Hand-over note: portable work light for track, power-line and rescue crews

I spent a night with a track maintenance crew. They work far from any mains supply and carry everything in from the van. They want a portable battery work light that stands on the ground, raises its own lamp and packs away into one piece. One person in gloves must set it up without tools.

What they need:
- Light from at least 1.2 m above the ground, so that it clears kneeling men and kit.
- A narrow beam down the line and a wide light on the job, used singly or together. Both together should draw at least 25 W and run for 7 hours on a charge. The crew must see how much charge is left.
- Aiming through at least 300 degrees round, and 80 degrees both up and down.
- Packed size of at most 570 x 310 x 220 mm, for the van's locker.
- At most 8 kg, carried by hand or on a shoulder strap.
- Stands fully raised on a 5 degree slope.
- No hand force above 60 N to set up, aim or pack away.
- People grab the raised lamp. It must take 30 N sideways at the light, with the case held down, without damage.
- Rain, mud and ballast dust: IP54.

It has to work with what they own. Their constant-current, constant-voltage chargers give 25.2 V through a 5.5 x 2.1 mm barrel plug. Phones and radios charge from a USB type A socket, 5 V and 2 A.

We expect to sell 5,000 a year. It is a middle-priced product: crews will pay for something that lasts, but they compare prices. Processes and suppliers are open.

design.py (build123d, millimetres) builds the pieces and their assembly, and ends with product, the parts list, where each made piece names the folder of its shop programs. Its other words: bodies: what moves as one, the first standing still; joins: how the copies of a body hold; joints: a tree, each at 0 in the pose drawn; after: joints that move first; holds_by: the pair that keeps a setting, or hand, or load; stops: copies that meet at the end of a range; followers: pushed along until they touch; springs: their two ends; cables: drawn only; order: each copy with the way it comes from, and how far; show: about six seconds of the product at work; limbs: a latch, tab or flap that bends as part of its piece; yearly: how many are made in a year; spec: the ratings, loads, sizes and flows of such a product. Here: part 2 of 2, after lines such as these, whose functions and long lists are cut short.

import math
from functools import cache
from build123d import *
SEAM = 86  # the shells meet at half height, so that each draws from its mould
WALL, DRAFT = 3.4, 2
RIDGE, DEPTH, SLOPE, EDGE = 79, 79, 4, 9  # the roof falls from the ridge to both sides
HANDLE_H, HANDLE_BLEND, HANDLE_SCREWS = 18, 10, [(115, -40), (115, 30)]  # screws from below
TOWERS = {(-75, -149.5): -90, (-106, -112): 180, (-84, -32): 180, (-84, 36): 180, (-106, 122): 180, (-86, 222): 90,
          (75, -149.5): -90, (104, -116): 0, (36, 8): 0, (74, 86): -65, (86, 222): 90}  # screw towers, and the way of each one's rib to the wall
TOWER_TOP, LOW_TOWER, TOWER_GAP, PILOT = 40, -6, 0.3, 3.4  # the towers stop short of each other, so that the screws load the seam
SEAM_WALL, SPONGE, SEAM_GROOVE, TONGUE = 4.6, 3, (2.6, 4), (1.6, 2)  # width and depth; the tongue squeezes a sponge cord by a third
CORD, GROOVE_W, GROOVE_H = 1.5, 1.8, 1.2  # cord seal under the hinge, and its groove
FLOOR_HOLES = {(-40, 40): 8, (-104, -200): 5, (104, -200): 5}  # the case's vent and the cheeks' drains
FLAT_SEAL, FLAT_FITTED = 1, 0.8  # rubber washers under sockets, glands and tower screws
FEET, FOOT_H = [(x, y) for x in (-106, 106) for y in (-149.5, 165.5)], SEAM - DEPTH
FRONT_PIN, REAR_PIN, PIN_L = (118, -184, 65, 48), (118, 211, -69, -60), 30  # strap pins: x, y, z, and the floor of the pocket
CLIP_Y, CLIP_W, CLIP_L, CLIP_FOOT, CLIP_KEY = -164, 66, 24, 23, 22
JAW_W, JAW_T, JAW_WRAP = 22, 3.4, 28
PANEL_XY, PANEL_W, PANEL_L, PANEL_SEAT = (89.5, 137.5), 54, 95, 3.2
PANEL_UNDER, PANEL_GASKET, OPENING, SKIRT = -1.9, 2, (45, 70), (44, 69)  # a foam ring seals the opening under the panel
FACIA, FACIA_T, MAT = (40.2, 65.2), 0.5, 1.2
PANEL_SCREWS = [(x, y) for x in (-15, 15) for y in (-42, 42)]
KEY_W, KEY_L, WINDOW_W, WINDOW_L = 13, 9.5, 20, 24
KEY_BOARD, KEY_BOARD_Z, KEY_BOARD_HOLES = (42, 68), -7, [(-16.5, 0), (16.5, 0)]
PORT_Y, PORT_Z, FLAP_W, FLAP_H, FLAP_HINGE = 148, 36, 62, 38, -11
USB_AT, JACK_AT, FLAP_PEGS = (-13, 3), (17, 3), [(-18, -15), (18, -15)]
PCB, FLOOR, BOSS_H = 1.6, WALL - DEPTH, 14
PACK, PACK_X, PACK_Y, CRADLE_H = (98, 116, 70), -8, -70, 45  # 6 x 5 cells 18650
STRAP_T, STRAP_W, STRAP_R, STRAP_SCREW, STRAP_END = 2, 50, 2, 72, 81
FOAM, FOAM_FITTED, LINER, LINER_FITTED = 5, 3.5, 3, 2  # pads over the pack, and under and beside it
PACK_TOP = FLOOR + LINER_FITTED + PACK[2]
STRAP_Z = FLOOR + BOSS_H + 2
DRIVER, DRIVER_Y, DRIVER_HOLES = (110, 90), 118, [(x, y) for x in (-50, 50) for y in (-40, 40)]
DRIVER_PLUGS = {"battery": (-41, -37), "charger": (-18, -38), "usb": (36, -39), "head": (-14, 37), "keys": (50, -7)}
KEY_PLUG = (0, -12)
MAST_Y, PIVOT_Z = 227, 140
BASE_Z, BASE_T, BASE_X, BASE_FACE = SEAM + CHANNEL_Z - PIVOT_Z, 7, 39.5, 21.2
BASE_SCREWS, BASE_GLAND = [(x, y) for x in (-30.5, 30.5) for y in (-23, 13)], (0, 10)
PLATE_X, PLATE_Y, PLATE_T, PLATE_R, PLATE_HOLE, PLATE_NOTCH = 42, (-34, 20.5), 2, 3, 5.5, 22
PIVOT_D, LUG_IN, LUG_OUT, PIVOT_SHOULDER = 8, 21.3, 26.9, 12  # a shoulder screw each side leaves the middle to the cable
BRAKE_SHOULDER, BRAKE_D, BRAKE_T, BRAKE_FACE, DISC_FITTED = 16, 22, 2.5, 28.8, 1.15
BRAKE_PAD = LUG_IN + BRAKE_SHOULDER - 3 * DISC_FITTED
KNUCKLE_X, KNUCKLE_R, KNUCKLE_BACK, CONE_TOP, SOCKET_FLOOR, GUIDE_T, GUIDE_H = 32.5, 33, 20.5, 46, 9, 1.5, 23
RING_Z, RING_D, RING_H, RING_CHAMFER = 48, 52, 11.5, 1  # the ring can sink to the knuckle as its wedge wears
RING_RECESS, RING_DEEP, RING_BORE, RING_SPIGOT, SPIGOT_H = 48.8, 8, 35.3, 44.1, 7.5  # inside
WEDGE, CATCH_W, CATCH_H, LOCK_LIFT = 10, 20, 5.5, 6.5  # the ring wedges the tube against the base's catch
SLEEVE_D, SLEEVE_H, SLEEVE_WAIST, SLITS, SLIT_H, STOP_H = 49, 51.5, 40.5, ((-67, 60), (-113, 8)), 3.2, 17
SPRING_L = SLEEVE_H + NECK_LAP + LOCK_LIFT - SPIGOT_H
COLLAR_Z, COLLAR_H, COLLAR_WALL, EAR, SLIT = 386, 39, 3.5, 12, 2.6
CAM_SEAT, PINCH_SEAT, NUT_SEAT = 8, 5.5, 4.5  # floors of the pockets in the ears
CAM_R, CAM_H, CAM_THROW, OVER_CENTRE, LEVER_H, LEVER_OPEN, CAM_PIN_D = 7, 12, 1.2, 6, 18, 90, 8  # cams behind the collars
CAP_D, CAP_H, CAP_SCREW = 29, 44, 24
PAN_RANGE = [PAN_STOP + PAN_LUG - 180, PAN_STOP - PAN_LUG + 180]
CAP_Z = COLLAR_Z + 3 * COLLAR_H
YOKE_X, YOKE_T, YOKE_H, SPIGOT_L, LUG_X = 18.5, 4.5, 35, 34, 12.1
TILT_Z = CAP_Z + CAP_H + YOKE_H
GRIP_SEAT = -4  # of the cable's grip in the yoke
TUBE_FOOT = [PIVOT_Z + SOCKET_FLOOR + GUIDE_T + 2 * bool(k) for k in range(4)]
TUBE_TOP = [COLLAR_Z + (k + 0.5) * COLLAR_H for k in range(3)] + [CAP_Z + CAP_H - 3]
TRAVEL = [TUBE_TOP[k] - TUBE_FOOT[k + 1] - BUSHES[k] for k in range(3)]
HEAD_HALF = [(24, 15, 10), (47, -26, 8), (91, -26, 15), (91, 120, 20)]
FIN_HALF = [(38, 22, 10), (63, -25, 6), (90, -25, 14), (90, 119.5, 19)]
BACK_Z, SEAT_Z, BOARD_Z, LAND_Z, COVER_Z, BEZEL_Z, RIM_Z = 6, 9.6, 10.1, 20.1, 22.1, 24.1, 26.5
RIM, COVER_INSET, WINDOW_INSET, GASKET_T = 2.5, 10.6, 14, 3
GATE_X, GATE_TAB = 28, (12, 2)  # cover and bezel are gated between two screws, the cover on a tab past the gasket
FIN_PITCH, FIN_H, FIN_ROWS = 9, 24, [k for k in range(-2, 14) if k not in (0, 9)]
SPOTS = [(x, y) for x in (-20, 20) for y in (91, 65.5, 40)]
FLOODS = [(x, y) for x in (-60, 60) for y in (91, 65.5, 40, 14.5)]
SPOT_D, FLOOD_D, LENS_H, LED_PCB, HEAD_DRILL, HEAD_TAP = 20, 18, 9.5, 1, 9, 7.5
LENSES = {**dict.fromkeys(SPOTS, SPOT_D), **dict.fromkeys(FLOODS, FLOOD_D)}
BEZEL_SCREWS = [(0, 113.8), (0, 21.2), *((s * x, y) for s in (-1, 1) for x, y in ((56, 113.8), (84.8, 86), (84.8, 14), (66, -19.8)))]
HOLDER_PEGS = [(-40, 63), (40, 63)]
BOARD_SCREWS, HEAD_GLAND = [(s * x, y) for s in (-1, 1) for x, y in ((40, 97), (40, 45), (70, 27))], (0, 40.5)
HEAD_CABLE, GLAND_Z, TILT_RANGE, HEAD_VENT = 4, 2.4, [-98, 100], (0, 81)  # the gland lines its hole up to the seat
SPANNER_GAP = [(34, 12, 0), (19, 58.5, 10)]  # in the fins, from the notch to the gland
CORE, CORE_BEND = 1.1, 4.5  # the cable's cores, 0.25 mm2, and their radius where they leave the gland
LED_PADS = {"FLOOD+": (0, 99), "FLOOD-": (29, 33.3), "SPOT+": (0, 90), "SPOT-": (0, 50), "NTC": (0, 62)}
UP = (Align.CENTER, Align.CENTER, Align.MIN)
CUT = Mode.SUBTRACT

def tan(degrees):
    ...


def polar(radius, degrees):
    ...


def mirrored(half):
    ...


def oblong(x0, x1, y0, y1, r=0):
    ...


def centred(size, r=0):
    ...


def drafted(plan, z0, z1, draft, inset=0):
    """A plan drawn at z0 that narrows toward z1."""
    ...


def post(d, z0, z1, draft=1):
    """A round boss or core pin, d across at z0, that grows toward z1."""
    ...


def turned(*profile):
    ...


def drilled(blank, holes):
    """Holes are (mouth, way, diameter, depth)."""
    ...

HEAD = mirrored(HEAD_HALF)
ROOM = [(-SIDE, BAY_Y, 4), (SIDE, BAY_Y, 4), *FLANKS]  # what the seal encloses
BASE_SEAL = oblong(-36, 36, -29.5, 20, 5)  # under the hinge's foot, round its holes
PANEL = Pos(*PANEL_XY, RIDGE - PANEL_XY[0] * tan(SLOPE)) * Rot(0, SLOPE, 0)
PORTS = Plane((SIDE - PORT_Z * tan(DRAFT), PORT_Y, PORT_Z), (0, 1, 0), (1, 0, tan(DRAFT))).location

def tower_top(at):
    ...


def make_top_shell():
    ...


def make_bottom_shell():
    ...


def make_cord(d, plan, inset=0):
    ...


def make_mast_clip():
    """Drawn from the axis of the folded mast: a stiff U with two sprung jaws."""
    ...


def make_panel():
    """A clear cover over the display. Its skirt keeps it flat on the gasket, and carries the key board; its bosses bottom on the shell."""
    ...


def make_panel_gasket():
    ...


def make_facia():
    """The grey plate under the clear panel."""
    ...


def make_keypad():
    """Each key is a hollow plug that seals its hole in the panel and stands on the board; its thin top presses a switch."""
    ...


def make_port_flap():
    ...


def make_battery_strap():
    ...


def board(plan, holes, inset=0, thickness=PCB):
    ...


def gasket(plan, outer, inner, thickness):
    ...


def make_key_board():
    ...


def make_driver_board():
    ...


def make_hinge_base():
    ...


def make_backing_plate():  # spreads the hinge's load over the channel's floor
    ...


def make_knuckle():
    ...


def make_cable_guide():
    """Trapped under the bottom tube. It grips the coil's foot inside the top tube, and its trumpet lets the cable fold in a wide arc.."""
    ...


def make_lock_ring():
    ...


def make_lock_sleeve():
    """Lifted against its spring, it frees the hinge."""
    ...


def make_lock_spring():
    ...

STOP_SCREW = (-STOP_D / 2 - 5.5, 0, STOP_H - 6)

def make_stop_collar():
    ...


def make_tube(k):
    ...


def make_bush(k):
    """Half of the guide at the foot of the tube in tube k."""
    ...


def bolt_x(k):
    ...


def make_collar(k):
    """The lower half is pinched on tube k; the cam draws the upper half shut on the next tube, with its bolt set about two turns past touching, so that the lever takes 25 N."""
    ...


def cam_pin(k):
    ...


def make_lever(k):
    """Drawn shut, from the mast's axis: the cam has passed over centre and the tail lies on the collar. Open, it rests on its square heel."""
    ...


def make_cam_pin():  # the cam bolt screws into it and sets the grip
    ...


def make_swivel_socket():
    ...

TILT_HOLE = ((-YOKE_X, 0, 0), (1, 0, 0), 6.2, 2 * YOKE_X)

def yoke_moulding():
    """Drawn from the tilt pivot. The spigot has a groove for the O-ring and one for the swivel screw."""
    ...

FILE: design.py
def make_yoke():
    return drilled(yoke_moulding(), [TILT_HOLE])


# ================================================================ head
BEZEL_HOLES = [((x, y, BEZEL_Z), (0, 0, -1), 3, HEAD_DRILL) for x, y in BEZEL_SCREWS]

SEAT_HOLES = [((x, y, SEAT_Z), (0, 0, -1), 3, HEAD_DRILL) for x, y in BOARD_SCREWS]
GLAND_HOLE, SEAT_INSET = ((*HEAD_GLAND, SEAT_Z), (0, 0, -1), 12, SEAT_Z - GLAND_Z), WINDOW_INSET + 2


@cache
def housing_casting(stock=0):
    floor = BACK_Z + 2.5
    with BuildPart() as fins:
        for k in FIN_ROWS:
            add(Pos(0, k * FIN_PITCH) * drafted(centred((140 if k == FIN_ROWS[-1] else 200, 3)), BACK_Z, BACK_Z - FIN_H, 2))
        add(drafted(mirrored(FIN_HALF), BACK_Z, BACK_Z - FIN_H, 4), mode=Mode.INTERSECT)
        add(drafted(mirrored(SPANNER_GAP), BACK_Z, -FIN_H, -2), mode=CUT)
    with BuildPart() as housing:
        add(drafted(HEAD, BACK_Z, RIM_Z, 1.5))
        add(drafted(HEAD, RIM_Z, floor, 2, RIM), mode=CUT)
        add(drafted(HEAD, floor, LAND_Z, 2, COVER_INSET - 1.2))  # land for the gasket
        add(drafted(HEAD, LAND_Z, floor, 2, WINDOW_INSET), mode=CUT)
        add(drafted(HEAD, floor, SEAT_Z + stock, 3, SEAT_INSET))
        with Locations(*BEZEL_SCREWS):
            add([post(7.4, BEZEL_Z, LAND_Z - 1, 2), drafted(centred((9, 9)), floor, LAND_Z - 0.4, 2)])
        add(fins.part)
        with Locations(*BOARD_SCREWS):
            add(post(6.4, -2, BACK_Z, 2))
        add(Pos(HEAD_GLAND) * post(18, GLAND_Z, BACK_Z, 3))
        add([Pos(HEAD_GLAND) * post(9.4, GLAND_Z, SEAT_Z + 1, 2), Pos(HEAD_VENT) * post(3, BACK_Z, SEAT_Z + 1, 5)], mode=CUT)
        add(drafted(oblong(-YOKE_X, YOKE_X, 11.2, 17), BACK_Z, -10, 1))  # meets the yoke's arms at both ends of the tilt
        for z in (-10, 14):  # hollow lug for the tilt bolt
            add(drafted(oblong(-LUG_X, LUG_X, -10, 17, 2), BACK_Z, z, 1))
            add([drafted(oblong(-8.3, 8.3, a, b, 1.5), z, BACK_Z, 2) for a, b in ((-7, 5), (8, 14.5))], mode=CUT)
    return housing.part


def make_head_housing():
    return drilled(housing_casting(), [*BEZEL_HOLES, *SEAT_HOLES, GLAND_HOLE, TILT_HOLE])


LED_BOARD_HOLES = [*((at, 3.2) for at in [*BOARD_SCREWS, *HOLDER_PEGS, HEAD_VENT]), (HEAD_GLAND, 8)]


def make_led_board():
    return board(HEAD, LED_BOARD_HOLES, SEAT_INSET, LED_PCB)


def make_thermal_pad():
    return board(HEAD, LED_BOARD_HOLES, SEAT_INSET, BOARD_Z - SEAT_Z)


def make_lens_holder():
    """Drawn from the LED board: a white mask whose pockets are loaded with the lenses, face down; the cover bears on its rim."""
    top = COVER_Z - BOARD_Z - LED_PCB
    with BuildPart() as holder:
        add(drafted(HEAD, LENS_H - 1, top, 2, WINDOW_INSET + 0.4))
        add(drafted(HEAD, top, LENS_H + 1, 2, WINDOW_INSET + 1.9), mode=CUT)
        with Locations(*HOLDER_PEGS):
            add([post(4.4, 0, LENS_H - 1), post(2.5, -LED_PCB - 0.2, 0, 12)])
            add(post(2, 3, LENS_H + 1), mode=CUT)
        for at, d in LENSES.items():
            with Locations(at):
                add([post(d + 0.2, LENS_H, LENS_H - 2, 6), post(d - 1.4, LENS_H, top, 10)], mode=CUT)
        add(Pos(HEAD_VENT) * post(7, LENS_H - 1, top, 5), mode=CUT)
    return holder.part


def make_head_gasket():
    return gasket(HEAD, COVER_INSET, WINDOW_INSET, GASKET_T)


def make_cover():
    with BuildPart() as cover:
        add(drafted(HEAD, 0, BEZEL_Z - COVER_Z, 2, COVER_INSET))
        with Locations((GATE_X, HEAD_HALF[-1][1] - COVER_INSET)):
            add(drafted(centred((GATE_TAB[0], 2 * GATE_TAB[1]), 1), 0, BEZEL_Z - COVER_Z, 2))
    return cover.part


def make_bezel():
    with BuildPart() as grooves:
        add(drafted(HEAD, 3, 2, 5, RIM + 1.2))
        add(drafted(HEAD, 2, 3, 5, WINDOW_INSET - 3), mode=CUT)
        with Locations((0, 50), (0, 101), (0, -6)):
            Box(200, 2, 8, mode=CUT)
        with Locations((-28, 113), (28, 113)):
            Box(2, 20, 8, mode=CUT)
    with BuildPart() as bezel:
        add(drafted(HEAD, 0, 3, 2, RIM + 0.3))
        add([drafted(HEAD, 3, 0, 5, WINDOW_INSET - 0.3), grooves.part], mode=CUT)
        with Locations(*BEZEL_SCREWS):
            add([post(3.3, 0, 3), post(5.9, 2, 3)], mode=CUT)
    return bezel.part


# ================================================================ bought parts
def screw(d, length, head, height, crown=0.1, key=0, point=0.12):
    """key: across the flats of the socket; without it the head has a cross recess."""
    with BuildPart() as part:
        add(turned((0, -length), (d * max(0.5 - point, 0.1), -length), (d / 2, d * point - length), (d / 2, 0), (head / 2, 0),
                   (head / 2, height * (1 - 1.5 * crown)), (head / 2 * (1 - crown), height), (0, height)))
        with BuildSketch(Plane.XY.offset(height)):
            if key:
                RegularPolygon(key / 2, 6, major_radius=False)
            else:
                Rectangle(d, d / 4)
                Rectangle(d / 4, d)
        extrude(amount=-height * 0.55, mode=CUT)
    return part.part


def tapping(d, length):
    return screw(d, length, d * 1.9, d * 0.83, 0.35, point=0.8)


def shoulder_screw(d, length, thread_d, thread_l, head, height, key):  # ISO 7379
    with BuildPart() as part:
        add(screw(thread_d, length + thread_l, head, height, key=key))
        add(turned((0, 0), (0, -length), (d / 2 - 0.015, -length), (d / 2 - 0.015, 0)))
    return part.part


def nut(d, flats, height, collar=0):
    with BuildPart() as part:
        with BuildSketch():
            RegularPolygon(flats / 2, 6, major_radius=False)
        extrude(amount=height)
        Cylinder(flats * 0.46, height + collar, align=UP)
        Hole(d / 2)
    return part.part


def washer(bore, d, t):
    return turned((bore / 2, 0), (d / 2, 0), (d / 2, t), (bore / 2, t))


def o_ring(bore, cord):
    return Part() + Solid.make_torus((bore + cord) / 2, cord / 2)


def make_gland():
    with BuildPart() as gland:
        add(nut(HEAD_CABLE, 15, 3.5))
        add(turned((HEAD_CABLE / 2, -8), (6, -8), (6, 5.5), (8.35, 5.5), (8.35, 16), (6, 22), (HEAD_CABLE / 2, 22)))
    return gland.part


def make_lens(d):
    return turned((0, 4), (2.8, 3.5), (2.8, 0), (3.8, 0), (0.35 * d, 4), (d / 2 - 0.7, LENS_H - 1), (d / 2, LENS_H - 1), (d / 2, LENS_H), (3, LENS_H), (2.8, 7), (0, 7.6))


def make_cord_grip():
    return turned((HEAD_CABLE / 2, -6), (3.6, -6), (4.2, -4), (4.2, 0), (5.5, 0), (5.5, 2), (HEAD_CABLE / 2, 2))


def make_battery():
    with BuildPart() as pack:
        Box(*PACK, align=UP)
        fillet(pack.edges().filter_by(Axis.Z), 8)
    return pack.part


def make_display():
    with BuildPart() as display:
        Box(WINDOW_W + 3, WINDOW_L + 3, PANEL_UNDER - FACIA_T - 0.4 - KEY_BOARD_Z, align=UP)
    return display.part


def make_usb_socket():
    with BuildPart() as socket:
        add(turned((0, -18), (10, -18), (10, 0), (12, 0), (12, 2), (0, 2)))
        with Locations((0, 0, 2)):
            Box(12.5, 5.1, 20, mode=CUT)  # takes a USB type A plug, 12 x 4.5
    return socket.part


def make_charge_socket():  # takes a barrel plug 5.5 x 2.1
    return turned((0, -13), (3.25, -13), (3.25, -8), (4, -8), (4, 0), (5, 0), (5, 2), (2.8, 2), (2.8, -7), (0, -7))


if __name__ == "__main__":
    case, hinge = Pos(0, 0, SEAM), Pos(0, MAST_Y, PIVOT_Z)
    panel, ports, head = case * PANEL, case * PORTS, Pos(0, MAST_Y, TILT_Z) * Rot(90, 0, 0)
    down, to_left, to_right, to_front, to_rear = Rot(180, 0, 0), Rot(0, -90, 0), Rot(0, 90, 0), Rot(90, 0, 0), Rot(-90, 0, 0)

    mast = lambda z: Pos(0, MAST_Y, z)
    sleeve_z, pack, leds = PIVOT_Z + RING_Z + RING_H, case * Pos(PACK_X, PACK_Y), head * Pos(0, 0, BOARD_Z + LED_PCB)
    stop, wells = mast(sleeve_z + SLEEVE_H), [case * Pos(*at, tower_top(at) - TOWER_GAP - WALL) * down for at in TOWERS]
    collars = [mast(COLLAR_Z + k * COLLAR_H) for k in range(3)]
    cams = [at * Pos(0, 0, COLLAR_H * 0.75) for at in collars]
    pinches = [at * Pos(bolt_x(k), 0, COLLAR_H / 4) for k, at in enumerate(collars)]
    bushes = [[mast(TUBE_FOOT[k + 1]) * Rot(0, 0, a) for a in (0, 180)] for k in range(3)]
    bush, gland, cam_axle, grip = [make_bush(k) for k in range(3)], make_gland(), make_cam_pin(), make_cord_grip()
    spot, flood, liner = make_lens(SPOT_D), make_lens(FLOOD_D), Box(40, 100, LINER, align=UP)
    case_screw, small_screw, key_screw, m3 = tapping(4.2, 16), tapping(2.9, 9.5), tapping(2.2, 6.5), screw(3, 8, 5.6, 2.4, 0.4)
    m4_short, m4_long, m4_nut, m5 = screw(4, 16, 7, 4, key=3), screw(4, 30, 7, 4, key=3), nut(4, 7, 3.2, 1.8), screw(5, 12, 8.5, 5, key=4)
    tower_washer, gland_washer, friction_washer = washer(4.2, 9, FLAT_SEAL), washer(12, 16, FLAT_SEAL), washer(6.2, 16, 2)
    m6_nut, cone = nut(6, 10, 5.2, 1.8), (DISC_FITTED - 1) / 2
    disc = turned((4.1, cone - 0.5), (10, -cone - 0.5), (10, 0.5 - cone), (4.1, 0.5 + cone))
    pin, foot = turned((0, 0), (2, 0), (2, PIN_L), (0, PIN_L)), turned((0, 0), (0, -FOOT_H), (8.4, -FOOT_H), (10, 0))
    assembly = Compound(children=[
        case * make_bottom_shell(),  # Bottom shell-1
        case * make_top_shell(),  # Top shell-1
        case * Pos(0, 0, SPONGE / 2 - SEAM_GROOVE[1]) * make_cord(SPONGE, ROOM, SEAM_WALL / 2),  # Shell seal-1
        case * Pos(*next(iter(FLOOR_HOLES)), FLOOR) * Cylinder(9.5, 0.3, align=UP),  # Case vent-1
        *[at * tower_washer for at in wells],  # Tower washer
        *[at * Pos(0, 0, FLAT_FITTED) * case_screw for at in wells],  # Case screw
        *[case * Pos(x, y, -WALL) * down * case_screw for x, y in HANDLE_SCREWS],  # Case screw
        *[Pos(x, y, FOOT_H) * foot for x, y in FEET],  # Foot
        *[case * Pos(x, y - PIN_L / 2, z) * to_rear * pin for x, y, z, _ in (FRONT_PIN, REAR_PIN)],  # Strap pin
        *[pack * Pos(x, 0, FLOOR) * liner for x in (-25, 25)],  # Cradle pad
        *[pack * Pos(s * (PACK[0] / 2 + LINER_FITTED), 0, FLOOR) * Rot(0, -s * 89.45, 0) * Pos(s * 24, 0) * liner for s in (-1, 1)],  # Cradle pad
        pack * Pos(0, 0, FLOOR + LINER_FITTED) * make_battery(),  # Battery pack-1
        pack * Pos(0, 0, PACK_TOP + FOAM_FITTED - FOAM / 2) * Box(STRAP_W, 100, FOAM),  # Battery pad-1
        pack * Pos(0, 0, STRAP_Z) * make_battery_strap(),  # Battery strap-1
        *[pack * Pos(0, y, STRAP_Z + STRAP_T) * case_screw for y in (-STRAP_SCREW, STRAP_SCREW)],  # Case screw
        case * Pos(0, DRIVER_Y, FLOOR + BOSS_H) * make_driver_board(),  # Driver board-1
        *[case * Pos(x, DRIVER_Y + y, FLOOR + BOSS_H + PCB) * small_screw for x, y in DRIVER_HOLES],  # Small screw
        Pos(0, CLIP_Y, PIVOT_Z) * to_front * make_mast_clip(),  # Mast clip-1
        Pos(0, CLIP_Y, PIVOT_Z - 20) * case_screw,  # Case screw
        panel * make_panel(),  # Panel-1
        panel * Pos(0, 0, -PANEL_SEAT) * make_panel_gasket(),  # Panel gasket-1
        panel * Pos(0, 0, PANEL_UNDER - FACIA_T) * make_facia(),  # Facia-1
        panel * make_keypad(),  # Keypad-1
        panel * Pos(0, 0, KEY_BOARD_Z - PCB) * make_key_board(),  # Key board-1
        panel * Pos(0, 0, KEY_BOARD_Z) * make_display(),  # Display-1
        *[panel * Pos(x, y, KEY_BOARD_Z - PCB) * down * key_screw for x, y in KEY_BOARD_HOLES],  # Key board screw
        *[panel * Pos(x, y, -0.3) * small_screw for x, y in PANEL_SCREWS],  # Small screw
        ports * make_port_flap(),  # Port flap-1
        ports * Pos(*USB_AT, FLAT_FITTED) * make_usb_socket(),  # USB socket-1
        ports * Pos(USB_AT) * washer(20, 24, FLAT_SEAL),  # USB washer-1
        ports * Pos(*USB_AT, -WALL) * down * nut(20, 26, 6),  # USB nut-1
        ports * Pos(*JACK_AT, FLAT_FITTED) * make_charge_socket(),  # Charge socket-1
        ports * Pos(JACK_AT) * washer(8, 10, FLAT_SEAL),  # Charge washer-1
        ports * Pos(*JACK_AT, -WALL) * down * nut(8, 13, 4),  # Charge nut-1
        hinge * make_hinge_base(),  # Hinge base-1
        hinge * Pos(0, 0, BASE_Z + CORD / 2 - GROOVE_H) * make_cord(CORD, BASE_SEAL),  # Base seal-1
        hinge * Pos(*BASE_GLAND, BASE_Z - GROOVE_H / 2) * o_ring(12, CORD),  # Gland O-ring-1
        hinge * Pos(0, 0, BASE_Z - WALL - PLATE_T) * make_backing_plate(),  # Backing plate-1
        *[hinge * Pos(x, y, BASE_Z - WALL - PLATE_T) * down * m5 for x, y in BASE_SCREWS],  # Base screw
        hinge * Pos(*BASE_GLAND, BASE_Z - WALL) * down * gland_washer,  # Gland washer-1
        hinge * Pos(*BASE_GLAND, BASE_Z - WALL - FLAT_FITTED) * down * gland,  # Gland-1
        hinge * make_knuckle(),  # Knuckle-1
        hinge * to_left * Pos(0, 0, BRAKE_FACE - BRAKE_T) * washer(8.2, BRAKE_D, BRAKE_T),  # Pivot washer-1
        *[hinge * to_left * Pos(0, 0, BRAKE_PAD + (k + 0.5) * DISC_FITTED) * Rot(180 * k, 0, 0) * disc for k in range(3)],  # Disc spring
        hinge * to_left * Pos(0, 0, LUG_IN + BRAKE_SHOULDER) * shoulder_screw(PIVOT_D, BRAKE_SHOULDER, 6, 11, 13, 5.5, 4),  # Brake bolt-1
        hinge * to_right * Pos(0, 0, LUG_IN + PIVOT_SHOULDER) * shoulder_screw(PIVOT_D, PIVOT_SHOULDER, 6, 11, 13, 5.5, 4),  # Pivot bolt-1
        *[hinge * turn * Pos(0, 0, -LUG_IN) * Rot(0, 0, 30) * m6_nut for turn in (to_right, to_left)],  # Pivot nut
        hinge * Pos(0, 0, SOCKET_FLOOR) * make_cable_guide(),  # Cable guide-1
        hinge * Pos(0, 0, SOCKET_FLOOR + GUIDE_H - 2) * down * grip,  # Cord grip-1
        mast(PIVOT_Z + RING_Z) * make_lock_ring(),  # Lock ring-1
        mast(sleeve_z) * make_lock_sleeve(),  # Lock sleeve-1
        mast(sleeve_z + SPIGOT_H) * make_lock_spring(),  # Lock spring-1
        stop * make_stop_collar(),  # Stop collar-1
        mast(TUBE_FOOT[0]) * make_tube(0),  # Bottom tube-1
        mast(TUBE_FOOT[1]) * make_tube(1),  # Second tube-1
        mast(TUBE_FOOT[2]) * make_tube(2),  # Third tube-1
        mast(TUBE_FOOT[3]) * make_tube(3),  # Top tube-1
        *[at * bush[0] for at in bushes[0]],  # Large bush
        *[at * bush[1] for at in bushes[1]],  # Middle bush
        *[at * bush[2] for at in bushes[2]],  # Small bush
        collars[0] * make_collar(0),  # Large collar-1
        collars[1] * make_collar(1),  # Middle collar-1
        collars[2] * make_collar(2),  # Small collar-1
        cams[0] * make_lever(0),  # Large lever-1
        cams[1] * make_lever(1),  # Middle lever-1
        cams[2] * make_lever(2),  # Small lever-1
        *[at * Pos(cam_pin(k)) * cam_axle for k, at in enumerate(cams)],  # Cam pin
        *[at * Pos(bolt_x(k), -CAM_SEAT) * to_front * m4_long for k, at in enumerate(cams)],  # Cam bolt
        *[at * Pos(0, -PINCH_SEAT) * to_front * m4_short for at in pinches],  # Pinch screw
        *[at * Pos(0, NUT_SEAT) * to_rear * Rot(0, 0, 30) * m4_nut for at in pinches],  # Pinch nut
        stop * Pos(STOP_SCREW) * Pos(0, 5) * to_rear * m4_short,  # Pinch screw
        stop * Pos(STOP_SCREW) * Pos(0, -5) * to_front * m4_nut,  # Pinch nut
        mast(CAP_Z) * make_swivel_socket(),  # Swivel socket-1
        mast(CAP_Z + CAP_SCREW) * Pos(0, CAP_D / 2 - 0.2) * to_rear * turned((2, 0), (2, -4), (2.5, -4), (2.5, 0)),  # Swivel insert-1
        mast(CAP_Z + CAP_SCREW) * Pos(0, CAP_D / 2) * to_rear * screw(4, 8, 7.6, 2.2, 0.55, 2.5),  # Swivel screw-1
        mast(TILT_Z) * make_yoke(),  # Yoke-1
        mast(CAP_Z + CAP_H - 9) * o_ring(14, 2),  # Swivel O-ring-1
        mast(CAP_Z + CAP_H + GRIP_SEAT) * grip,  # Cord grip-2
        *[mast(TILT_Z) * turn * Pos(0, 0, YOKE_X - YOKE_T - 2) * friction_washer for turn in (to_left, to_right)],  # Friction washer
        mast(TILT_Z) * to_left * Pos(0, 0, YOKE_X) * shoulder_screw(6, 35, 5, 9.5, 10, 4.5, 3),  # Tilt bolt-1
        mast(TILT_Z) * to_right * Pos(0, 0, YOKE_X) * nut(5, 8, 4.7, 1.5),  # Tilt nut-1
        head * make_head_housing(),  # Head housing-1
        head * Pos(*HEAD_VENT, BACK_Z) * down * Cylinder(5, 0.3, align=UP),  # Head vent-1
        head * Pos(*HEAD_GLAND, GLAND_Z) * down * gland_washer,  # Gland washer-2
        head * Pos(*HEAD_GLAND, GLAND_Z - FLAT_FITTED) * down * gland,  # Gland-2
        head * Pos(0, 0, SEAT_Z) * make_thermal_pad(),  # Thermal pad-1
        head * Pos(0, 0, BOARD_Z) * make_led_board(),  # LED board-1
        *[leds * Pos(at) * m3 for at in BOARD_SCREWS],  # Head screw
        *[leds * Pos(at) * spot for at in SPOTS],  # Spot lens
        *[leds * Pos(at) * flood for at in FLOODS],  # Flood lens
        leds * make_lens_holder(),  # Lens holder-1
        head * Pos(0, 0, LAND_Z) * make_head_gasket(),  # Head gasket-1
        head * Pos(0, 0, COVER_Z) * make_cover(),  # Cover-1
        head * Pos(0, 0, BEZEL_Z) * make_bezel(),  # Bezel-1
        *[head * Pos(x, y, BEZEL_Z + 2) * m3 for x, y in BEZEL_SCREWS],  # Head screw
    ])


def copies(name, first, last=0):
    return [f"{name}-{k}" for k in range(first, (last or first) + 1)]


def put(way, travel, *names):
    return {"put": list(names), "from": way, "travel": travel}


SIZES, NYLON, ORANGE = ("Large", "Middle", "Small"), "PA6-GF30", "#f7820a plastic"
TUBE_NAMES = ("Bottom tube", "Second tube", "Third tube", "Top tube")
STAINLESS = "stainless steel 304"
MADE = {
    "Top shell": ("PC-ASA", ORANGE), "Bottom shell": ("PC-ASA", ORANGE),
    "Mast clip": ("acetal (POM)", "black plastic"), "Panel": ("PC", "clear"), "Facia": ("PC", "#b4b0b4 plastic"), "Keypad": ("silicone", "black rubber"), "Port flap": ("rubber EPDM", "black rubber"),
    "Battery strap": ("galvanised steel DX51D", "zinc steel"), "Backing plate": ("galvanised steel DX51D", "zinc steel"),
    "Driver board": ("FR4", "green plastic"), "Key board": ("FR4", "green plastic"),
    "Hinge base": ("aluminium A380", "black paint"), "Knuckle": ("aluminium A380", "black paint"), "Lock ring": ("aluminium 6061-T6", "#f2701a anodised aluminium"),
    "Lock sleeve": (NYLON, "#fa9632 plastic"), "Stop collar": (NYLON, "#fa9632 plastic"), "Cam pin": ("stainless steel 303", "stainless steel"),
    "Lock spring": (STAINLESS, "stainless steel"), "Cable guide": ("acetal (POM)", "black plastic"),
    **{name: ("aluminium 6061-T6", "#1c1c1e anodised aluminium") for name in TUBE_NAMES},
    **{f"{size} {kind}": (material, "black plastic") for size in SIZES for kind, material in (("bush", "acetal (POM)"), ("collar", NYLON), ("lever", NYLON))},
    "Swivel socket": (NYLON, "black plastic"), "Yoke": (NYLON, "black plastic"), "Head housing": ("aluminium A380", "black paint"),
    "Thermal pad": ("silicone", "grey rubber"), "LED board": ("FR4", "white plastic"), "Lens holder": ("PC", "#e4e4ea plastic"),
    "Head gasket": ("foam", "black rubber"), "Panel gasket": ("foam", "grey rubber"),  # closed-cell silicone foam
    "Cover": ("PC", "clear"), "Bezel": (NYLON, "#6e6a6c plastic"),
}
FASTENERS = {  # stainless; the machine screws that have no locknut carry a sealing thread-lock patch
    "Case screw": "TAPPING 4.2x16", "Small screw": "TAPPING 2.9x9.5", "Key board screw": "TAPPING 2.2x6.5", "Strap pin": f"ISO2338 4x{PIN_L}",
    "Base screw": "ISO4762 M5x12", "Pivot nut": "ISO7040 M6", "Cam bolt": "ISO4762 M4x30", "Pinch screw": "ISO4762 M4x16", "Pinch nut": "ISO10511 M4",
    "Swivel screw": "ISO7380 M4x8", "Tilt nut": "ISO7040 M5", "Head screw": "ISO7045 M3x8",
}
STANDARD = {"Foot": f"FOOT 20x{FOOT_H}", "Charge socket": "JACK 5.5x2.1", "Charge nut": "ISO4035 M8x1", "Gland": "GLAND M12", "Swivel insert": "INSERT M4x4",
            "Gland O-ring": f"ORING 12x{CORD}", "Swivel O-ring": "ORING 14x2"}
WASHERS = {"Tower": "4 x 9 x 1", "Friction": "6 x 16 x 2", "Gland": "12 x 16 x 1", "USB": "20 x 24 x 1", "Charge": "8 x 10 x 1"}
thread = lambda male, d, pitch, a, b: {"male": male, "d": d, "pitch": pitch, "from": a, "to": b}
UNITS = {
    "Shell seal": {"bought": f"closed-cell silicone sponge sealing cord {SPONGE}", "material": "foam", "finish": "black rubber"},
    "Base seal": {"bought": f"silicone sealing cord {CORD}", "material": "silicone", "finish": "black rubber"},
    **{f"{name} vent": {"bought": f"self-adhesive breather vent {d}, a membrane on a PET ring, IP67", "material": "PET", "finish": "white plastic"} for name, d in (("Case", 19), ("Head", 10))},
    "Cord grip": {"bought": f"strain-relief grommet for {HEAD_CABLE} mm cable, 8 mm hole", "material": "rubber EPDM", "finish": "black rubber"},
    "Pivot washer": {"bought": f"friction lining washer 8.2 x {BRAKE_D} x {BRAKE_T}", "material": "phenolic laminate", "finish": "brown plastic"},
    "Disc spring": {"bought": "disc spring 20 x 8.2 x 1, 1.55 high when free", "material": "stainless spring steel 301", "finish": "stainless steel"},
    "Cradle pad": {"bought": f"self-adhesive foam tape 40 x {LINER}", "material": "foam", "finish": "black rubber"},
    **{f"{name} washer": {"bought": f"rubber washer {size}", "material": "rubber EPDM", "finish": "black rubber"} for name, size in WASHERS.items()},
    "Battery pack": {"bought": "lithium-ion battery pack 6S5P 18650, 21.6 V 13000 mAh, with protection board, fuse and thermistor", "material": "PVC", "finish": "blue plastic", "grams": 1450},
    "Battery pad": {"bought": f"self-adhesive foam tape {STRAP_W} x {FOAM}", "material": "foam", "finish": "black rubber"},
    "Display": {"bought": "LCD module, I2C, 3.3 V 0.03 W", "material": "glass", "finish": "#cfd0cc plastic", "grams": 6},
    "USB socket": {"bought": "USB type A panel socket, M20, 5 V 2 A", "material": "PA6", "finish": "black plastic", "threads": [thread(True, 20, 1.5, [0, 0, 0], [0, 0, -18])]},
    "USB nut": {"bought": "plastic locknut M20x1.5", "material": "PA6", "finish": "black plastic", "threads": [thread(False, 20, 1.5, [0, 0, 0], [0, 0, 6])]},
    **{name: {"bought": f"shoulder screw ISO 7379, {d} x {length}, M{m}", "material": STAINLESS, "finish": "blackened steel", "threads": [thread(True, m, pitch, [0, 0, -length], [0, 0, -length - end])]}
       for name, d, length, m, pitch, end in (("Pivot bolt", PIVOT_D, PIVOT_SHOULDER, 6, 1, 11), ("Brake bolt", PIVOT_D, BRAKE_SHOULDER, 6, 1, 11), ("Tilt bolt", 6, 35, 5, 0.8, 9.5))},
    "Spot lens": {"bought": f"LED lens {SPOT_D} mm, 10 degrees", "material": "PC", "finish": "clear"},
    "Flood lens": {"bought": f"LED lens {FLOOD_D} mm, 60 degrees", "material": "PC", "finish": "clear"},
}
X, Y, Z, NX, NY, NZ = [1, 0, 0], [0, 1, 0], [0, 0, 1], [-1, 0, 0], [0, -1, 0], [0, 0, -1]
OUT_OF_PANEL, INTO_PANEL, OUT_OF_PORTS, INTO_PORTS = [tan(SLOPE), 0, 1], [-tan(SLOPE), 0, -1], [1, 0, tan(DRAFT)], [-1, 0, -tan(DRAFT)]
clamp = lambda k: [f"{SIZES[k]} collar-1", *(f"{name}-{k + 1}" for name in ("Cam pin", "Cam bolt", "Pinch screw", "Pinch nut"))]
stage = lambda k: [f"{TUBE_NAMES[k + 1]}-1", *copies(f"{SIZES[k]} bush", 1, 2)]
CARRIER = ("mast", "second stage", "third stage", "top stage")
CLIP_ROOT = polar(CAP_D / 2 + JAW_T / 2, -68)  # where a jaw leaves its pedestal
in_case = lambda place, *at: list((Pos(0, 0, SEAM) * place * Pos(*at)).position)
in_head = lambda x, y, z: [x, MAST_Y - z, TILT_Z + y]
on_driver = lambda plug: ["case", in_case(Pos(0, DRIVER_Y, FLOOR + BOSS_H + PCB), *DRIVER_PLUGS[plug], 1)]
lead = lambda d, *through: {"d": d, "finish": "black rubber", "through": list(through)}
GLAND_Y, SPRING_Z = MAST_Y + BASE_GLAND[1], PIVOT_Z + RING_Z + RING_H + SPIGOT_H


def core(x, y):
    """A core of the head's cable arches from the gland to its pad on the LED board, behind the lens holder.."""
    start, way = Vector(HEAD_GLAND), (Vector(x, y) - Vector(HEAD_GLAND)).normalized()
    place = lambda far, z: ["head", in_head(*list(start + way * far)[:2], z)]
    return lead(CORE, place(0, GLAND_Z) + [NY], place(0, SEAT_Z) + [NY], place(CORE_BEND, SEAT_Z + CORE_BEND) + [[way.X, 0, way.Y]],
                ["head", in_head(x, y, BOARD_Z + LED_PCB + CORE / 2), [way.X, 0.8, way.Y]])


product = {
    "name": "Portable LED work light with folding telescopic mast",
    "yearly": 5000,
    "pieces": {**{name: {"folder": name.lower().replace(" ", "_"), "material": material, "finish": finish} for name, (material, finish) in MADE.items()},
               **{name: {"bought": standard, "material": STAINLESS, "finish": "stainless steel"} for name, standard in FASTENERS.items()},
               **{name: {"bought": standard} for name, standard in STANDARD.items()}, **UNITS},

    "bodies": {
        "case": ["Bottom shell-1"],
        "mast": ["Knuckle-1", *copies("Disc spring", 1, 3), "Cable guide-1", "Cord grip-1", "Bottom tube-1", "Lock spring-1", "Stop collar-1", "Pinch screw-4", "Pinch nut-4", *clamp(0)],
        "sleeve": ["Lock ring-1", "Lock sleeve-1"],
        "second stage": stage(0) + clamp(1),
        "third stage": stage(1) + clamp(2),
        "top stage": [*stage(2), "Swivel socket-1", "Swivel insert-1", "Swivel screw-1"],
        **{f"lever {k + 1}": [f"{SIZES[k]} lever-1"] for k in range(3)},
        "yoke": ["Yoke-1", "Swivel O-ring-1", "Tilt bolt-1", "Tilt nut-1", "Cord grip-2"],
        "head": ["Head housing-1", "Gland washer-2", "Gland-2", "Thermal pad-1", "LED board-1", "Lens holder-1", "Head gasket-1", "Cover-1", "Bezel-1",
                 *copies("Spot lens", 1, 6), *copies("Flood lens", 1, 8), *copies("Head screw", 1, 16), *copies("Friction washer", 1, 2), "Head vent-1"],
    },
    "joins": [
        ["Top shell-1", "Strap pin-1", "overmould"], ["Bottom shell-1", "Strap pin-2", "overmould"], *([foot, "Bottom shell-1", "glue"] for foot in copies("Foot", 1, 4)),
        ["Port flap-1", "Top shell-1", "snap"], ["Display-1", "Key board-1", "solder"], ["Bottom tube-1", "Knuckle-1", "glue"], ["Battery pad-1", "Battery strap-1", "glue"],
        *([pad, "Bottom shell-1", "glue"] for pad in [*copies("Cradle pad", 1, 4), "Case vent-1"]), ["Head vent-1", "Head housing-1", "glue"],
        ["Facia-1", "Panel-1", "glue"], ["Keypad-1", "Panel-1", "press"], ["Cord grip-1", "Cable guide-1", "press"], ["Cord grip-2", "Yoke-1", "press"],
        ["Lock ring-1", "Lock sleeve-1", "press"],  # on a knurl
        ["Swivel insert-1", "Swivel socket-1", "press"],  # melted in
        ["Stop collar-1", "Bottom tube-1", "clamp"],
        *([f"{SIZES[k]} collar-1", f"{TUBE_NAMES[k]}-1", "clamp"] for k in range(3)),
    ],
    "joints": [
        # as the mast comes upright, the ring rides over the catch and drops behind it; unlocked, the pivot's brake slows the fall
        {"name": "fold", "type": "hinge", "on": "case", "moves": "mast", "at": [0, MAST_Y, PIVOT_Z], "axis": X, "range": [0, 90],
         "after": {"unlock.slide": LOCK_LIFT}, "holds_by": ["Lock ring-1", "Hinge base-1"]},
        {"name": "unlock", "type": "turn-slide", "on": "mast", "moves": "sleeve", "at": [0, MAST_Y, PIVOT_Z + RING_Z], "axis": Z, "range": [0, LOCK_LIFT]},
        *({"name": f"open {k + 1}", "type": "hinge", "on": CARRIER[k], "moves": f"lever {k + 1}", "axis": Z, "range": [0, LEVER_OPEN],
           "at": [cam_pin(k)[0], MAST_Y + cam_pin(k)[1], COLLAR_Z + (k + 0.75) * COLLAR_H], "holds_by": [f"{SIZES[k]} lever-1", f"{SIZES[k]} collar-1"]} for k in range(3)),
        *({"name": f"lift {k + 1}", "type": "slide", "on": CARRIER[k], "moves": CARRIER[k + 1], "at": [0, MAST_Y, TUBE_TOP[k]], "axis": Z, "range": [0, TRAVEL[k]],
           "after": {f"open {k + 1}": LEVER_OPEN}, "holds_by": [f"{SIZES[k]} collar-1", f"{TUBE_NAMES[k + 1]}-1"]} for k in range(3)),
        {"name": "pan", "type": "hinge", "on": "top stage", "moves": "yoke", "at": [0, MAST_Y, CAP_Z + CAP_H], "axis": Z, "range": PAN_RANGE,
         "holds_by": ["Swivel O-ring-1", "Top tube-1"]},
        {"name": "tilt", "type": "hinge", "on": "yoke", "moves": "head", "at": [0, MAST_Y, TILT_Z], "axis": X, "range": TILT_RANGE,
         "holds_by": ["Friction washer-1", "Yoke-1"]},  # the washers grip dry on both faces; the nut is set so that the head turns at 1.5 N m
    ],
    "limbs": [
        *({"name": name, "of": "Mast clip-1", "box": [[min(s * 7, s * 18), -10.3, -JAW_W / 2 - 0.5], [max(s * 7, s * 18), 15, JAW_W / 2 + 0.5]],
           "at": [s * CLIP_ROOT[0], CLIP_Y, PIVOT_Z + CLIP_ROOT[1]], "axis": [0, s, 0], "range": [0, 4.7]} for name, s in (("left jaw", -1), ("right jaw", 1))),
        {"name": "flap", "of": "Port flap-1", "box": [[-FLAP_W, FLAP_HINGE, -1], [FLAP_W, FLAP_H, 6]], "at": in_case(PORTS, 0, FLAP_HINGE, 4.2), "axis": Y, "range": [0, 130]},
    ],
    "springs": [{"copy": "Lock spring-1", "from": ["sleeve", [0, MAST_Y, SPRING_Z]], "to": ["mast", [0, MAST_Y, SPRING_Z + SPRING_L]]}],
    "followers": [{"joint": name, "between": ["Mast clip-1", "Swivel socket-1"], "toward": -1} for name in ("left jaw", "right jaw")],
    "stops": [
        {"joint": "fold", "at": 0, "between": ["Bottom tube-1", "Hinge base-1"]}, {"joint": "fold", "at": 90, "between": ["Swivel socket-1", "Mast clip-1"]},
        {"joint": "unlock.slide", "at": 0, "between": ["Lock ring-1", "Hinge base-1"]}, {"joint": "unlock.slide", "at": LOCK_LIFT, "between": ["Lock sleeve-1", "Stop collar-1"]},
        *({"joint": f"lift {k + 1}", "at": 0, "between": [f"{SIZES[k]} collar-1", ("Middle collar-1", "Small collar-1", "Swivel socket-1")[k]]} for k in range(3)),
        *({"joint": f"lift {k + 1}", "at": TRAVEL[k], "between": [f"{SIZES[k]} bush-1", f"{SIZES[k]} collar-1"]} for k in range(3)),
        *({"joint": "pan", "at": at, "between": ["Yoke-1", "Swivel socket-1"]} for at in PAN_RANGE),
        *({"joint": "tilt", "at": at, "between": ["Head housing-1", "Yoke-1"]} for at in TILT_RANGE),
    ],
    "cables": [
        lead(4, ["case", [-40, PACK_Y + PACK[1] / 2, 70], Y], on_driver("battery") + [NZ]),
        # each lead from the top shell has a loop, so that it is plugged in and out with that shell 120 mm above its seat
        lead(3, ["case", in_case(PORTS, *JACK_AT, FLAT_FITTED - 13), NX], ["case", [50, 185, 78], NX], ["case", [-45, 130, 70], NY], on_driver("charger") + [NZ]),
        lead(3, ["case", in_case(PORTS, *USB_AT, FLAT_FITTED - 18), NX], ["case", [35, 140, 72], NX], ["case", [-15, 105, 62], NY], ["case", [10, 72, 62], X], on_driver("usb") + [NZ]),
        lead(4, ["case", in_case(PANEL, *KEY_PLUG, KEY_BOARD_Z - PCB - 1), NZ], ["case", [108, 155, 60], Y], ["case", [85, 185, 50], NX], ["case", [55, 150, 55], NY], on_driver("keys") + [NZ]),
        lead(HEAD_CABLE, on_driver("head") + [Z], ["case", [-45, 160, 55], NX], ["case", [-75, 185, 45], Y], ["case", [-35, 220, 35], X],
             ["case", [0, GLAND_Y, 68], Z], ["case", [0, GLAND_Y, 106], Z],
             ["mast", [0, MAST_Y, PIVOT_Z + SOCKET_FLOOR + GUIDE_H - 4], Z], ["top stage", [0, MAST_Y, CAP_Z], Z], ["yoke", [0, MAST_Y, TILT_Z - 36], Z], ["yoke", [0, MAST_Y + 18, TILT_Z - 18], [-0.2, 1, 0.2]],
             ["head", in_head(-28, 13, -40), Z], ["head", in_head(*HEAD_GLAND, -21), NY], ["head", in_head(*HEAD_GLAND, GLAND_Z), NY]),
        *(core(*pad) for pad in LED_PADS.values()),
    ],
    "spec": {"volts": 21.6, "watts": 31, "ip": 54, "run_hours": 8, "size": [276, 510, 700], "grams": 6400},  # both beams, with no load on the USB socket
    "order": [
        {"group": "housing", "steps": [
            {"put": ["Head housing-1"]}, put(Y, 30, "Gland washer-2", "Head vent-1"), put(Y, 30, "Gland-2"),
            put(NY, 30, "Thermal pad-1"), put(NY, 30, "LED board-1"), put(NY, 30, *copies("Head screw", 1, 6))]},
        {"group": "head", "steps": [  # the holder lies face down, and the housing is lowered onto its pegs
            {"put": ["Lens holder-1"]}, put(Y, 20, *copies("Spot lens", 1, 6), *copies("Flood lens", 1, 8)), put(Y, 40, "@housing"),
            put(NY, 20, "Head gasket-1"), put(NY, 20, "Cover-1"), put(NY, 20, "Bezel-1"), put(NY, 20, *copies("Head screw", 7, 16))]},
        {"group": "sleeve", "steps": [{"put": ["Lock sleeve-1"]}, put(NZ, 20, "Lock ring-1")]},
        *({"group": f"stage {k}", "steps": [{"put": stage(k)[:1]}, put(X, 20, stage(k)[1]), put(NX, 20, stage(k)[2])]} for k in range(3)),
        *({"group": f"lever {k}", "steps": [{"put": [f"{SIZES[k]} lever-1"]}, put(Z, 25, clamp(k)[1])]} for k in range(3)),
        {"group": "swivel", "steps": [{"put": ["Yoke-1"]}, put(NZ, 40, "Swivel O-ring-1"), put(Z, 60, "Cord grip-2")]},
        {"group": "guide", "steps": [{"put": ["Cable guide-1"]}, put(NZ, 30, "Cord grip-1")]},
        {"group": "mast", "steps": [
            {"put": ["Hinge base-1"]}, put(NX, 20, "Pivot washer-1"), put(NY, 70, "Knuckle-1"), *(put(NX, 15, disc) for disc in copies("Disc spring", 1, 3)),
            *(step for s, bolt, nut in ((1, "Brake bolt-1", "Pivot nut-1"), (-1, "Pivot bolt-1", "Pivot nut-2")) for step in (put([-s, 0, 0], 35, bolt), {"put": [nut], "path": [[s * 12, 0, 0], [0, 0, -15], [0, -60, 0]]})),
            put(Z, 50, "@guide"), put(Z, 70, "Bottom tube-1"), put(Z, 230, "@sleeve"), put(Z, 210, "Lock spring-1"), put(Z, 170, "Stop collar-1"), put(Y, 25, "Pinch screw-4"), put(NY, 15, "Pinch nut-4"),
            *(step for k in range(3) for step in (put(Z, 350, f"@stage {k}"), put(Z, 130, clamp(k)[0]), put(Y, 20, clamp(k)[4]), put(NY, 25, clamp(k)[3]),
                                                 put(Y, 30, f"@lever {k}"), put(NY, 40, clamp(k)[2]))),
            put(Z, 50, "Swivel socket-1"), put(Y, 10, "Swivel insert-1"), put(Z, 45, "@swivel"), put(Y, 15, "Swivel screw-1"),
            put(Z, 60, "@head"), put(Y, 30, *copies("Friction washer", 1, 2)), put(NX, 130, "Tilt bolt-1"), put(X, 90, "Tilt nut-1")]},
        {"group": "panel", "steps": [
            {"put": ["Panel-1"]}, put(INTO_PANEL, 10, "Facia-1"), put(INTO_PANEL, 20, "Keypad-1"), {"group": "keys", "steps": [{"put": ["Key board-1"]}, put(OUT_OF_PANEL, 10, "Display-1")]},
            put(INTO_PANEL, 20, "@keys"), put(INTO_PANEL, 15, *copies("Key board screw", 1, 2))]},
        {"group": "top", "steps": [
            {"put": ["Strap pin-1"]}, put(NZ, 90, "Top shell-1"),  # each shell is moulded round its pin
            put(Z, 70, "Mast clip-1"), put(Z, 60, "Case screw-16"), put(OUT_OF_PORTS, 20, "USB washer-1", "Charge washer-1"),
            put(OUT_OF_PORTS, 30, "USB socket-1", "Charge socket-1"), put(INTO_PORTS, 20, "USB nut-1", "Charge nut-1"), put(OUT_OF_PORTS, 20, "Port flap-1"),
            put(OUT_OF_PANEL, 10, "Panel gasket-1"), put(OUT_OF_PANEL, 30, "@panel"), put(OUT_OF_PANEL, 20, *copies("Small screw", 5, 8)), put(Z, 80, "Base seal-1", "Gland O-ring-1"), put(Z, 90, "@mast"),
            put(NZ, 20, "Backing plate-1"), put(NZ, 25, *copies("Base screw", 1, 4)), put(NZ, 20, "Gland washer-1"), put(NZ, 25, "Gland-1")]},
        {"group": "strap", "steps": [{"put": ["Battery strap-1"]}, put(NZ, 65, "Battery pad-1")]},
        {"put": ["Strap pin-2"]}, put(Z, 90, "Bottom shell-1"), put(Z, 130, "Case vent-1", *copies("Cradle pad", 1, 2)), put(Z, 130, *copies("Cradle pad", 3, 4)),
        put(Z, 130, "Battery pack-1"), put(Z, 120, "@strap"), put(Z, 120, *copies("Case screw", 14, 15)),
        put(Z, 120, "Driver board-1"), put(Z, 120, *copies("Small screw", 1, 4)), put(Z, 50, "Shell seal-1"), put(Z, 70, "@top"),
        *(step for k in range(1, len(TOWERS) + 1) for step in (
            {"group": f"screw {k}", "steps": [{"put": [f"Case screw-{k}"]}, put(Z, 20, f"Tower washer-{k}")]}, put(NZ, 150, f"@screw {k}"))),
        put(NZ, 150, *copies("Case screw", 12, 13)), put(NZ, 10, *copies("Foot", 1, 4)),
    ],
    "show": [
        {"light": True, "seconds": 0.4},
        {"move": {"flap": 130, **{f"open {k}": LEVER_OPEN for k in (1, 2, 3)}}, "seconds": 0.4},
        {"move": {f"lift {k + 1}": TRAVEL[k] for k in range(3)}, "seconds": 1.3},
        {"move": {"flap": 0, **{f"open {k}": 0 for k in (1, 2, 3)}}, "seconds": 0.4},
        {"move": {"pan": 70, "tilt": 25}, "seconds": 0.9},
        {"move": {f"open {k}": LEVER_OPEN for k in (1, 2, 3)}, "seconds": 0.3},
        {"move": {"lift 1": 0, "lift 2": 0, "lift 3": 0, "pan": 180, "tilt": -90}, "seconds": 1.3},
        {"move": {"unlock.slide": LOCK_LIFT, **{f"open {k}": 0 for k in (1, 2, 3)}}, "seconds": 0.4},
        {"move": {"fold": 90}, "seconds": 1.2},
    ],
}
